**Hand-over after the switch customer's visit**

They build network switches and need a right-angle board connector for microQSFP modules: a socket soldered to the board, into which the module's printed card slides. We are to supply 500,000 a year, at $1.20 each or less.

**Card:** 11.6 mm wide and 1.0 mm thick, some only 0.9 mm. It has 19 pads a side at 0.6 mm pitch, and its middle lies 3.75 mm above the board.

**Board:** 1.45 mm thick or more, with parts on the far side, so nothing may come through. It has two plain 0.95 mm holes, 12.5 mm apart. Two rows of 19 solder pads are centred 1.1 and 6.5 mm behind the holes. The card's pads must be touched 3.9 mm ahead of the holes, and the card ends at most 2 mm behind that line.

**Room:**
- Ports sit at 14.25 mm, so 13.75 mm wide at most.
- 8 mm above the board at most, for the cooling air.
- From 0.6 mm ahead of the holes the module's shell surrounds the card. It leaves 13.1 x 4.3 mm, centred on the card, as far as 7 mm ahead.

**Duty:**
- Four lanes of 28 Gb/s each way, 100 ohm ±10%. The pairs are on pads 2-3, 5-6, 14-15 and 17-18 of each side.
- Four supply contacts at 1 A, rising under 30 K.
- 0.3 to 0.7 N on every pad.
- Plugging takes 40 N at most, unplugging 30 N. The connector must hold together at both.
- Contacts at least 0.15 mm apart.
- Flame class V-0; 260 °C reflow.
- Solder faces within 0.10 mm of one plane.
- Picked up by a 4 mm vacuum nozzle.

We are a connector maker. Our toolroom will not run mould blades under 0.3 mm in deep slots, and each assembly line has one operator.

---

**What 0.6 mm of pitch allows**

I measure from the mid-plane, from a line 0.6 mm ahead of the board's holes (y = 0, rearward positive), and from the underside of the mouldings, 0.05 mm above the board. The card's middle is then at z = 3.7 and the contact line at y = -3.3.

Everything starts from the contact. It must press with 0.3 to 0.7 N, on a card that varies and can lie against either face of its slot. I make the slot 11.7 x 1.05 mm, which leaves 0.05 mm of play in height on a 1.0 mm card. The crowns of the two rows stand 0.2 mm apart, so a centred card moves each by (1.0 - 0.2)/2 = 0.4 mm. Against a face of the slot it moves one by 0.425 mm and the other by 0.375 mm. A 0.9 mm card against a face moves the far crown by only 0.275 mm, or 0.245 mm if reflow relaxes the press fit by 0.03 mm. A slot 1.14 mm high would leave 0.20 mm there, and 0.26 N.

The spring is a cantilever, clamped at y = 1.8, so 5.1 mm long to the crown. A 4 mm beam of the same shape would raise the stress by (5.1/4)², or 1.6 times, which is past the strip's proof stress. I choose phosphor bronze in spring temper, 0.28 mm thick, with a proof stress of 750 MPa. Beryllium copper would add margin, but the price aim speaks against it and the spring's stress does not need it.

Width is the harder question. Ahead of y = -0.8 each beam runs in its own channel, 0.3 mm wide with 0.3 mm ribs between, which is also the thinnest blade the toolroom will run. The strip there is 0.2 mm wide. If it stayed 0.2 mm to the root, it would press on the thin card with only 3EI x 0.245/L³ = 0.22 N, and would reach 755 MPa at 0.425 mm. So it widens from 0.2 mm at the comb to 0.38 mm at the root. With a modulus of 110 GPa and a rigid root, that gives 0.32 N at 0.245 mm, 0.52 N at 0.4 mm and 0.55 N at 0.425 mm. The root then bears 0.55 x 5.1/(0.38 x 0.28²/6) = about 565 MPa, and the start of the taper nearly the same.

Force goes with thickness cubed. A 0.25 mm strip would press on the thin card with 0.23 N, which is below the band, and a 0.3 mm one would raise plugging from 33 to about 41 N. The 0.38 mm root leaves 0.22 mm to its neighbour, which is also about the narrowest slot I want to punch in this strip.

**Keeping the card off the tips**

A card edge that catches a tip ruins the contact. Each tip therefore turns away at 35° and ends behind an unbroken bar across the front, 1.3 mm deep. Its nearest corner stands 0.18 mm outside the slot's face. When the card enters, the tip swings out to about 1.5 mm from the card's middle. The channel is cut right through the nose's skin there, which gives it that room and lets a mould slide form it from outside. The mouth opens to 12.1 x 1.9 mm over 0.5 mm to catch a card that arrives off centre.

The nose is 12.7 x 3.9 mm and 6 mm long, so it fits inside the module's shell. Behind it the body grows to 13.5 mm wide and 7 mm high.

**Thirty-eight contacts, one operator**

The usual way is to push single contacts into one housing. That is 38 x 500,000 = 19 million placements a year. The other way is to keep each row on its strip and mould a carrier round it, which leaves two rows to handle per connector. I take the second, for the labour and the price. One carrier round both rows would save a piece, but its mould would have to shut on two levels of strip at once. With two carriers, each mould shuts on one row.

The contacts are stamped and formed in a progressive die at the 0.6 mm pitch and plated with gold. Bends have an inside radius of 0.75 mm, 2.7 thicknesses. The lower row drops at y = 3.2 and its feet turn forward to the front pads. The upper row drops at y = 5.75 and its feet turn back to the rear pads.

All three mouldings are PPS-GF40. It is V-0 and melts at about 280 °C, above the reflow peak. It flows less freely than liquid-crystal polymer, so filling the 0.3 mm ribs needs proving in the tool.

**Holding the rows together**

The card pushes the rows apart with 19 x 0.52 = 10 N each, far ahead of the carriers. The lower carrier lies on a sill under its front edge and on a rail along each side wall. Three ribs under the housing's roof press on the upper carrier. The stack is 0.03 mm taller than its room and 0.01 mm wider. Both have 0.5° of draft, so the height fit bites only in the last 0.03/tan 0.5° = 3.4 mm of travel. A round relief of 0.4 mm radius parts each end of the sill from its rail, so that the walls can give.

Two hexagonal posts on the upper carrier, 1.03 mm across corners, press into 1.0 mm round holes in the lower one. Only the corners crush, which spares the thin walls round the holes. Ribs and posts both stand at x = ±3.6, between the fast pairs; the third rib is in the middle.

Going forward, the lower carrier's cheeks butt on the housing's feet. Going rearward, the stack is held by three lugs, heat-staked into heads 1.2 x 0.8 mm and 0.5 mm thick. I size them as if the solder took nothing. At 40 N they bear about 30 MPa, and bend at the rib's tip to 13.3 x 0.2/(0.8 x 0.5²/6) = 80 MPa, against a strength of about 180. The lower row's 20 N crosses the posts at 20/(2 x 0.69) = 14.5 MPa. In service the push reaches the board through the solder joints, about 1 N each, and the pegs.

**The fast pairs**

Resin between two contacts lowers their impedance. Inside the carriers the strip therefore narrows to 0.2 mm, and a 0.4 mm window of air lies between the contacts of each pair, crossed by short bridges that hold the pair apart. Below the carriers, in air, the strip is 0.35 mm wide.

**Moulding and assembly**

The housing's cavity draws off the nose and its core out of the rear. Slides from above and below form the open front of the channels, and the core forms the rest; the lower slide also forms the pegs. Nothing is bought finished. The order is:

1. Stamp and plate the rows.
2. Mould each carrier round its row, then cut the feet from the strip.
3. Press the carriers together on their posts.
4. Slide the stack in from behind. Funnels at the comb catch tips up to 0.1 mm off line.
5. Stake the lugs; check crown gap, feet and insulation.

**Check against the brief**

- Width: met, 13.5 mm. Height: met, 7.05 mm above the board.
- Room in the shell: met, 13.0 x 4.2 mm at the nose's root blend, reaching 6.6 mm ahead of the holes.
- Nothing through the board: met; the pegs go 1.05 mm deep.
- Holes and pads: met; the pegs are 0.85 mm thick and 12.5 mm apart, and the feet's flats are centred within 0.05 mm of the pads' middles.
- Card's end: met; it reaches y = -1.3 at most, and the way between the rows is open to y = 1.8.
- Contact force: met by calculation on a 1.0 mm card, not shown on a 0.9 mm one. A 1.0 mm card gives 0.49 to 0.55 N. A 0.9 mm card against one face moves the far crown by 0.9 - 1.05/2 - 0.2/2 = 0.275 mm, or 0.36 N. If reflow relaxes the press fit, up to 0.03 mm is lost, which leaves 0.245 mm x 1.29 N/mm = 0.32 N. That is just 6% above the least allowed, and counts on a rigid root and on bronze that keeps its force. The resin's give and the bronze's relaxation have to be worked out before release, and the force on a thin card has to be measured after reflow. If it falls below 0.3 N, the crowns must stand closer, though still at least 0.15 mm apart.
- Plugging: met by calculation. With friction of 0.3 and the entry slope steepened to 42° by bending, 38 x 0.52 x tan(42° + 17°) = about 33 N. Unplugging: met, 38 x 0.52 x 0.3 = about 6 N.
- Holding together: at 40 N met by the stresses above, with the staking to be tested; at 30 N, where the lower carrier's cheeks press on the housing's feet, to be tested.
- Spacing: met, 0.22 mm at the roots and 0.2 mm between unmated crowns.
- Current: to be tested, and at risk. An upper contact has about 23 milliohm. If only its solder foot took the heat, the rise would be V²/2kρ = 0.023²/(2 x 7.5 x 10⁻⁶) = 35 K. The card's pad and the resin must carry their share; otherwise the strip needs a more conductive alloy.
- 28 Gb/s at 100 ohm ±10%: missed by estimate, and to be tested. A 0.25 mm strip would stand at about 97 to 117 ohm. The 0.28 mm one takes some 5% off, which still leaves 117 x 0.95 = 111 ohm at the upper end. Wherever a pair stands above 110 ohm, its strips must become wider before release or, inside and below the carriers, the air between them give way to resin. A field calculation has to set the sizes, with at least the 0.22 mm between strips that punching needs, the tips' 0.05 mm a side in their channels, and no more than 0.7 N on a pad, since wider beams press harder.
- Feet within 0.10 mm: to be tested. They stand 0.05 mm below the mouldings so that they reach the pads first.
- V-0 and 260 °C: met by the resin, if its grade is listed V-0 at the ribs' 0.3 mm; the fits after reflow are to be tested.
- Nozzle: met; the top is unbroken, 6.7 mm deep for the nozzle's 4 mm, and slopes by 0.5°.
- Price: not costed. Row-wise moulding and bronze strip serve it, but the cost of a piece has to be worked out against $1.20 before release.
- 500,000 a year: not shown; one operator's time per connector, and from it the number of lines, has to be worked out.

Three tolerances are tight. The tips have 0.05 mm a side in their channels, the stack's height fit must be held within 0.03 mm, and the card slot's height and the crown gap together within 0.02 mm, since with a slot of 1.07 mm, or crowns 0.22 mm apart, just 0.30 N is left on a thin card. The card and footprint sizes should be checked against the standard's drawing before steel is cut. The model doesn't yet have the changes to the fast pairs.

design.py (build123d, millimetres) builds the pieces and their assembly, and ends with product, the parts list, where each made piece names the folder of its shop programs. Its other words: bodies: what moves as one, the first standing still; joins: how the copies of a body hold; order: each copy with the way it comes from, and how far; show: about six seconds of the product at work; stands: false if it is held, hung or bolted down; mounted: what a wall, door or bench holds; set: formed after fitting; part_of: the larger machine; limbs: a latch, tab or flap that bends as part of its piece; yearly: how many are made in a year; spec: the ratings, loads, sizes and flows of such a product.

FILE: design.py
"""microQSFP right-angle board receptacle. Each piece has its origin level with the block's underside, in the plane of its front face."""
from math import atan, cos, degrees, radians, sin, tan

from build123d import *


# microQSFP card slot, for a card 11.6 x 1.0 with 19 pads a side, each 0.4 wide, and 0.2 of laminate beside the outer ones
PITCH, COUNT, CARD_T = 0.6, 19, 1.0
SLOT_W, SLOT_H, SLOT_Z = 11.7, 1.05, 3.7
MOUTH_W, MOUTH_H, MOUTH_L = 12.1, 1.9, 0.5

# Housing
DRAFT, EDGE_R, PLAY = 0.5, 0.15, 0.1
BLOCK_W, BLOCK_D, BLOCK_H, BLOCK_R = 13.5, 6.7, 7.0, 0.35
NOSE_W, NOSE_L, NOSE_H, NOSE_R = 12.7, 6.0, 3.9, 0.45
CHANNEL_W, CHANNEL_L = 0.3, 2.3
BARS_H = 2.7  # over both bars, between the floors of the upper and lower channels
FOOT_L, RELIEF_W, STANDOFF = 1.6, 11.6, 0.5
PEG_D, PEG_L, PEG_X, PEG_Y, LEAD_IN = 0.85, 1.1, 6.25, 0.6, 0.15
WALL_END, WALL_Z, EAVE_Z = 6.1, 1.65, 3.7  # a side wall's rear end and lower edge, and the eave behind it
BAR_L, COMB_END, FUNNEL_W, FUNNEL_L = 1.3, -0.8, 0.4, 0.3
THROAT_H, THROAT_LEAD = 2.4, 0.3
FRONT_T, ROOF_T, ROOM_W, ROOM_R = 0.9, 0.9, 11.9, 0.25
RIB_W, RIB_PITCH = 0.8, 3.6
FLOOR_Z, SILL_END, RAIL_GAP = 2.05, 2.4, 11.3  # the room's floor is a sill and two rails
SILL_R = 0.4  # the round relief at each end of the sill
HEAD_W, HEAD_H, HEAD_L = 1.2, 0.8, 0.5  # the staked end of a rib

# Contacts
STRIP_T, BEND_R, BEAM_W = 0.28, 0.75, 0.38
TIP_W, TAIL_W = 0.2, 0.35  # a tip has 0.05 a side in its channel, which takes ground connector tooling
CROWN_Y, CROWN_GAP, TIP_L, TIP_ANGLE = -3.3, 0.2, 1.15, 35
LOWER_TOE_Y = 1.0
SOLE = 0.05  # the feet stand this far below the mouldings, so that all reach their pads
LOWER_LEG_Y, UPPER_LEG_Y, UPPER_TOE_Y = 3.2, 5.75, 7.5
BEAM_ANGLE, ROW_GAP = 16, 1.5
WAIST_W, TAPER_L = 0.2, 0.5  # inside the carrier

# Carriers
CHEEK_W, CHEEK_H, EAR_Z, NOTCH = 13.4, 1.5, 3.4, 0.15  # the width is over both cheeks
ROOT_Y, DECK_END, SPLIT_Z, BACK_Z = 1.8, 5.1, 3.5, 5.5
FIT, SIDE_FIT, POST_FIT = 0.03, 0.01, 0.03  # the interference of the stack in the room's height and width, and of the posts in their holes
LEG_COVER, WEB_T = 0.5, 0.9
HOLE_D, POST_L, POST_X, POST_Y = 1.0, 0.9, 3.6, 4.1
PAIRS = (1, 4, 13, 16)  # the first contact of each high-speed pair, counted from 0
WINDOW_LAP = 0.25  # a window runs on past the legs' middle
BRIDGE_Y, BRIDGE_L = 3.9, 0.4  # resin bridges each window round the legs, and in the upper deck, and holds the pair apart

RESIN = "PPS-GF40"
ALLOY = "phosphor bronze"

ROW = [(k - (COUNT - 1) / 2) * PITCH for k in range(COUNT)]
CHANNEL_END = CHANNEL_L - NOSE_L
WIDTHS = [(TIP_W, COMB_END), (BEAM_W, ROOT_Y), (WAIST_W, ROOT_Y + TAPER_L)]
RIB_TIPS = [(x, BACK_Z) for x in (-RIB_PITCH, 0, RIB_PITCH)]
POSTS = [(x, POST_Y, SPLIT_Z) for x in (-POST_X, POST_X)]
HANGING, UPRIGHT = (Align.CENTER, Align.CENTER, Align.MAX), (Align.CENTER, Align.MIN)


def across(y):
    """The plane across the connector at y; it faces the front."""
    return Plane.XZ.offset(-y)


def slab(width, y0, y1, z0, z1):
    """A box that is centred across the connector."""
    return Solid.make_box(width, y1 - y0, z1 - z0, Plane((-width / 2, y0, z0)))


def edge_at(builder, y, z):
    """The edge that runs across the connector at y, z."""
    return builder.edges().filter_by(Axis.X).sort_by_distance((0, y, z))[0]


def make_housing(staked=True):
    with BuildPart() as housing:
        # Block and nose, drafted toward the front and blended into each other
        with BuildSketch(across(BLOCK_D)):
            RectangleRounded(BLOCK_W, 2 * BLOCK_H, BLOCK_R)
        extrude(amount=BLOCK_D, taper=DRAFT)
        fillet(housing.edges().group_by(Axis.Y)[0], EDGE_R)
        split(bisect_by=Plane.XY)
        with BuildSketch(across(0)), Locations((0, SLOT_Z)):
            RectangleRounded(NOSE_W, NOSE_H, NOSE_R)
        extrude(amount=NOSE_L, taper=DRAFT)
        face, shoulder, _ = housing.faces().filter_by(Plane.XZ).sort_by(Axis.Y)
        fillet(face.edges() + shoulder.inner_wires()[0].edges(), EDGE_R)

        # Card slot with its bevelled mouth
        with BuildSketch(across(-NOSE_L)), Locations((0, SLOT_Z)):
            Rectangle(MOUTH_W, MOUTH_H)
        with BuildSketch(across(MOUTH_L - NOSE_L)), Locations((0, SLOT_Z)):
            Rectangle(SLOT_W, SLOT_H)
        loft(mode=Mode.SUBTRACT)
        add(slab(SLOT_W, -NOSE_L, COMB_END, SLOT_Z - SLOT_H / 2, SLOT_Z + SLOT_H / 2), mode=Mode.SUBTRACT)

        # Channels: each passes over a bar, goes right through behind it, and runs on under the skin between the ribs of a comb
        with BuildSketch(Plane.YZ.offset(-CHANNEL_W / 2)):
            with Locations((CHANNEL_END, SLOT_Z)):
                Rectangle(CHANNEL_L, NOSE_H, align=(Align.MAX, Align.CENTER))
            with Locations((COMB_END, SLOT_Z)):
                Rectangle(NOSE_L + COMB_END, THROAT_H, align=(Align.MAX, Align.CENTER))
            with Locations((-NOSE_L, SLOT_Z)):
                Rectangle(BAR_L, BARS_H, align=(Align.MIN, Align.CENTER), mode=Mode.SUBTRACT)
        blade = extrude(amount=CHANNEL_W, mode=Mode.PRIVATE)
        with GridLocations(PITCH, 0, COUNT, 1):
            add(blade, mode=Mode.SUBTRACT)

        # Funnels that lead the tips into the comb
        with BuildSketch(Plane.XY.offset(SLOT_Z)), Locations((0, COMB_END)), GridLocations(PITCH, 0, COUNT, 1):
            Polygon((-CHANNEL_W / 2, -FUNNEL_L), (CHANNEL_W / 2, -FUNNEL_L), (FUNNEL_W / 2, 0), (-FUNNEL_W / 2, 0), align=None)
        extrude(amount=THROAT_H / 2, both=True, mode=Mode.SUBTRACT)

        # Room for the carriers, with ribs under its roof that press them onto its floor
        with BuildPart(mode=Mode.SUBTRACT) as room:
            with BuildSketch(across(BLOCK_D)) as section:
                Rectangle(ROOM_W, 2 * (BLOCK_H - ROOF_T))
                with Locations(RIB_TIPS):
                    Rectangle(RIB_W, BLOCK_H, align=UPRIGHT, mode=Mode.SUBTRACT)
                fillet(section.vertices(), ROOM_R)
            extrude(amount=BLOCK_D - FRONT_T, taper=DRAFT)
            fillet(room.edges().group_by(Axis.Y)[0], EDGE_R)
            split(bisect_by=Plane.XY.offset(FLOOR_Z))

        # Throat for the beams, with a lead-in for their tips
        with BuildSketch(across(COMB_END)), Locations((0, SLOT_Z)):
            Rectangle(SLOT_W, THROAT_H)
        extrude(amount=COMB_END - FRONT_T - EDGE_R, taper=-DRAFT, mode=Mode.SUBTRACT)
        for y, height in ((FRONT_T - THROAT_LEAD, THROAT_H), (FRONT_T, THROAT_H + 2 * THROAT_LEAD)):
            with BuildSketch(across(y)), Locations((0, SLOT_Z)):
                Rectangle(2 * ROW[-1] + FUNNEL_W, height)
        loft(mode=Mode.SUBTRACT)

        # The floor is open for the legs. It leaves a sill under the beams' roots, against the card's prying, and a rail along each wall
        add(slab(RAIL_GAP, SILL_END, BLOCK_D, 0, FLOOR_Z), mode=Mode.SUBTRACT)

        # A round relief parts each end of the sill from its rail, so that the walls can give to the stack
        with BuildSketch(Plane.XY), Locations((0, SILL_END)), GridLocations(RAIL_GAP - 2 * SILL_R, 0, 2, 1):
            SlotOverall(2 * (SILL_END - FOOT_L), 2 * SILL_R, rotation=90)
        extrude(amount=FLOOR_Z, mode=Mode.SUBTRACT)

        # Relief over the solder feet, and the side walls cut back for the carriers' cheeks and ears
        add(slab(RELIEF_W, 0, SILL_END, 0, STANDOFF), mode=Mode.SUBTRACT)
        with BuildSketch(Plane.YZ.offset(RAIL_GAP / 2 - SILL_R)) as cutout:
            Polygon((FOOT_L, 0), (BLOCK_D, 0), (BLOCK_D, EAVE_Z), (WALL_END, EAVE_Z), (WALL_END, WALL_Z), (FOOT_L, WALL_Z), align=None)
            fillet([cutout.vertices().sort_by_distance((y, WALL_Z))[0] for y in (FOOT_L, WALL_END)], EDGE_R)
        side = extrude(amount=BLOCK_W, mode=Mode.PRIVATE)
        add([side, side.mirror(Plane.YZ)], mode=Mode.SUBTRACT)

        # Pegs for two holes in the host board
        with Locations((-PEG_X, PEG_Y), (PEG_X, PEG_Y)):
            Cylinder(PEG_D / 2, PEG_L, align=HANGING)
        chamfer(housing.edges().group_by(Axis.Z)[0], LEAD_IN)

        # Once the carriers are in, a lug on each rib's rear end is heat-staked into a head behind them
        if staked:
            with BuildSketch(across(BLOCK_D)), Locations(RIB_TIPS):
                RectangleRounded(HEAD_W, HEAD_H, ROOM_R)
            extrude(amount=HEAD_L)
    return housing.part


def contact_path(side):
    """The corners (y, z) of a contact's middle line: toe, heel, knee, beam, crown, tip. side: 1 in the upper row, -1 in the lower."""
    leg, toe = (UPPER_LEG_Y, UPPER_TOE_Y) if side > 0 else (LOWER_LEG_Y, LOWER_TOE_Y)
    beam, tip, radius = radians(BEAM_ANGLE), radians(TIP_ANGLE), BEND_R + STRIP_T / 2
    reach = radius / cos((tip + beam) / 2)
    crown_y = CROWN_Y - reach * sin((tip - beam) / 2)
    crown_h = (CROWN_GAP + STRIP_T) / 2 + radius - reach * cos((tip - beam) / 2)
    run_h = ROW_GAP / 2
    spring = [(leg, run_h), (crown_y + (run_h - crown_h) / tan(beam), run_h), (crown_y, crown_h), (crown_y - TIP_L * cos(tip), crown_h + TIP_L * sin(tip))]
    return [(toe, STRIP_T / 2 - SOLE), (leg, STRIP_T / 2 - SOLE), *((y, SLOT_Z + side * h) for y, h in spring)]


def make_contact(side):
    with BuildPart() as contact:
        with BuildSketch(Plane.YZ):
            with BuildLine():
                FilletPolyline(contact_path(side), radius=BEND_R + STRIP_T / 2)
            trace(line_width=STRIP_T)
        extrude(amount=BEAM_W, both=True)
        # Narrow where resin lies beside it, in the comb and the carrier, and wide in air, for a pair's impedance; the beam's taper evens its stress
        edge = [(TIP_W, -NOSE_L), *WIDTHS, (WAIST_W, UPPER_TOE_Y)]
        with BuildPart(mode=Mode.INTERSECT):
            with BuildSketch(Plane.XY.offset(FLOOR_Z)):
                Polygon(*((w / 2, y) for w, y in edge), *((-w / 2, y) for w, y in reversed(edge)), align=None)
            extrude(amount=BLOCK_H)
            add(slab(TAIL_W, 0, UPPER_TOE_Y, -SOLE, FLOOR_Z))
    return contact.part


def make_upper_contact():
    return make_contact(1)


def make_lower_contact():
    return make_contact(-1)


def contact_row(side):
    contact = make_contact(side)
    return [Pos(x, 0, 0) * contact for x in ROW]


def windows(y0, y1):
    """Air between the two contacts of each high-speed pair, which keeps it near 100 ohm inside a carrier."""
    return [Pos(ROW[k] + PITCH / 2, 0, 0) * slab(PITCH - WAIST_W, y0, y1, FLOOR_Z + BRIDGE_L, BLOCK_H) for k in PAIRS]


def stack():
    """The outline of both decks together. It has the room's draft, so that it enters freely on the rails and seats tight."""
    with BuildPart() as decks:
        with BuildSketch(across(BLOCK_D)):
            Rectangle(ROOM_W + SIDE_FIT, 2 * (BACK_Z + FIT))
        extrude(amount=BLOCK_D - ROOT_Y, taper=DRAFT)
        split(bisect_by=Plane.XY.offset(FLOOR_Z))
        # Lead-ins; those at the sides are long, so that the walls do not squeeze the open windows
        chamfer(decks.edges().group_by(Axis.Y)[0].filter_by(Axis.Z), PLAY, BRIDGE_Y - ROOT_Y, reference=decks.faces().sort_by(Axis.Y)[0])
        chamfer(decks.edges().group_by(Axis.Y)[0].filter_by(Axis.X), LEAD_IN)
    return decks.part


def make_lower_carrier():
    contacts, decks = contact_row(-1), stack()
    with BuildPart() as carrier:
        # Deck, and at each side a web that passes inside the rail and turns out under it
        add(decks)
        add(slab(BLOCK_W, ROOT_Y, DECK_END, FLOOR_Z, SPLIT_Z), mode=Mode.INTERSECT)
        add(windows(ROOT_Y, LOWER_LEG_Y + WINDOW_LAP), mode=Mode.SUBTRACT)
        with BuildSketch(across(DECK_END)):
            Rectangle(RAIL_GAP - PLAY, FLOOR_Z, align=UPRIGHT)
            Rectangle(RELIEF_W, CHEEK_H, align=UPRIGHT)
            Rectangle(RAIL_GAP - PLAY - 2 * WEB_T, FLOOR_Z, align=UPRIGHT, mode=Mode.SUBTRACT)
        extrude(amount=DECK_END - LOWER_LEG_Y - LEG_COVER)
        # Cheeks that close the housing's sides and butt on its feet
        with BuildSketch(Plane.YZ.offset(RELIEF_W / 2)) as cheek:
            with Locations((FOOT_L, 0)):
                Rectangle(BLOCK_D - FOOT_L, CHEEK_H, align=Align.MIN)
            chamfer(cheek.vertices().sort_by_distance((BLOCK_D, CHEEK_H))[0], NOTCH)
        mirror(extrude(amount=(CHEEK_W - RELIEF_W) / 2), about=Plane.YZ)
        # Holes for the upper carrier's posts
        with BuildSketch(*(Plane(post) for post in POSTS)):
            Circle(HOLE_D / 2)
        extrude(amount=-POST_L - PLAY, mode=Mode.SUBTRACT)
        add(contacts, mode=Mode.SUBTRACT)
    return carrier.part


def make_upper_carrier():
    contacts, decks = contact_row(1), stack()
    with BuildPart() as carrier:
        # Deck with pockets for the heads, and the rear wall round the legs, which stands on the rails
        add(decks)
        add(slab(BLOCK_W, ROOT_Y, UPPER_LEG_Y - LEG_COVER, FLOOR_Z, SPLIT_Z), mode=Mode.SUBTRACT)
        fillet(edge_at(carrier, UPPER_LEG_Y - LEG_COVER, SPLIT_Z), EDGE_R)
        chamfer(edge_at(carrier, UPPER_LEG_Y - LEG_COVER, FLOOR_Z), LEAD_IN)
        with BuildSketch(across(BLOCK_D)), Locations(RIB_TIPS):
            Rectangle(HEAD_W + PLAY, HEAD_H + PLAY)
        extrude(amount=HEAD_L, mode=Mode.SUBTRACT)
        add(windows(ROOT_Y, BRIDGE_Y) + windows(BRIDGE_Y + BRIDGE_L, UPPER_LEG_Y + WINDOW_LAP), mode=Mode.SUBTRACT)
        # Ears that lie behind the housing's side walls and rest on the cheeks
        with BuildSketch(Plane.YZ.offset(RELIEF_W / 2)) as ear:
            with Locations((WALL_END + PLAY, CHEEK_H)):
                Rectangle(BLOCK_D - WALL_END - PLAY, EAR_Z - CHEEK_H, align=Align.MIN)
            chamfer(ear.vertices().sort_by_distance((BLOCK_D, CHEEK_H))[0], NOTCH)
        mirror(extrude(amount=(CHEEK_W - RELIEF_W) / 2), about=Plane.YZ)
        # Hexagonal posts, whose corners crush in the lower carrier's holes before the thin walls there can split
        with BuildSketch(*(Plane(post) for post in POSTS)):
            RegularPolygon((HOLE_D + POST_FIT) / 2, 6)
        extrude(amount=-POST_L)
        chamfer(carrier.edges(Select.LAST).group_by(Axis.Z)[0], LEAD_IN)
        add(contacts, mode=Mode.SUBTRACT)
    return carrier.part


if __name__ == "__main__":
    upper_contact, lower_contact = make_upper_contact(), make_lower_contact()
    assembly = Compound(children=[
        Location((0, 0, PEG_L)) * make_housing(),  # Housing-1
        Location((0, 0, PEG_L)) * make_lower_carrier(),  # Lower carrier-1
        Location((0, 0, PEG_L)) * make_upper_carrier(),  # Upper carrier-1
        *[Location((x, 0, PEG_L)) * lower_contact for x in ROW],  # Lower contact
        *[Location((x, 0, PEG_L)) * upper_contact for x in ROW],  # Upper contact
    ])

LOWER, UPPER = ([f"{row} contact-{k + 1}" for k in range(COUNT)] for row in ("Lower", "Upper"))
SPREAD, FULL_SPREAD = (round(degrees(atan((h - CROWN_GAP) / 2 / (ROOT_Y - CROWN_Y))), 1) for h in (CARD_T, SLOT_H))
BEAMS = [{"name": f"{row} beam {k + 1}", "of": copy, "box": [[-PITCH / 2, -NOSE_L, FLOOR_Z], [PITCH / 2, ROOT_Y, BACK_Z]],
          "at": [0, ROOT_Y, SLOT_Z + side * ROW_GAP / 2], "axis": [-side, 0, 0], "range": [0, FULL_SPREAD]}
         for row, side, copies in (("lower", -1, LOWER), ("upper", 1, UPPER)) for k, copy in enumerate(copies)]


def moulded(contacts, carrier):
    return [{"put": [copy], "from": [0, 0, 1], "travel": BLOCK_H} for copy in (*contacts, carrier)]


product = {
    "name": "microQSFP board connector",
    "yearly": 500000,
    "part_of": "network switch board",
    "stands": False,
    "mounted": ["Housing-1"],  # the board locates the pegs and holds the 38 soldered feet
    "pieces": {
        "Housing": {"folder": "housing", "material": RESIN, "finish": "black plastic", "set": True},
        "Lower carrier": {"folder": "lower_carrier", "material": RESIN, "finish": "black plastic"},
        "Upper carrier": {"folder": "upper_carrier", "material": RESIN, "finish": "black plastic"},
        "Lower contact": {"folder": "lower_contact", "material": ALLOY, "finish": "gold"},
        "Upper contact": {"folder": "upper_contact", "material": ALLOY, "finish": "gold"},
    },
    "bodies": {"connector": ["Housing-1"]},
    "joins": [
        *[["Lower carrier-1", contact, "overmould"] for contact in LOWER],
        *[["Upper carrier-1", contact, "overmould"] for contact in UPPER],
        ["Upper carrier-1", "Lower carrier-1", "press"],  # by the posts
        *[[f"{row} carrier-1", "Housing-1", "press"] for row in ("Lower", "Upper")],  # between the side walls, and between floor and ribs
        ["Housing-1", "Upper carrier-1", "stake"],
    ],
    "limbs": BEAMS,
    "order": [
        {"group": "lower row", "steps": moulded(LOWER, "Lower carrier-1")},
        {"group": "upper row", "steps": moulded(UPPER, "Upper carrier-1")},
        {"group": "stack", "steps": [{"put": ["@lower row"]}, {"put": ["@upper row"], "from": [0, 0, 1], "travel": BLOCK_H}]},
        {"put": ["Housing-1"]},
        {"put": ["@stack"], "from": [0, 1, 0], "travel": NOSE_L + BLOCK_D},
    ],
    "show": [{"move": {beam["name"]: angle for beam in BEAMS}, "seconds": 1.5} for angle in (SPREAD, 0, SPREAD, 0)],
    "spec": {
        "size": [BLOCK_W, NOSE_L + UPPER_TOE_Y, BLOCK_H + PEG_L],
        "grams": 1.2,
        "volts": 3.3,
        "watts": 0.15,
        "loads": [{"on": f"{row} carrier-1", "newtons": 20, "way": [0, 1, 0]} for row in ("Lower", "Upper")],  # a module's whole 40 N, of which its cage really takes most
        "mates": [["Housing-1", "microQSFP card slot"], ["Housing-1", "microQSFP host footprint"]],
        "amps": {copy: 1 for copy in (LOWER[9], *UPPER[9:12])},  # supply contacts 10, 29, 30 and 31
    },
}
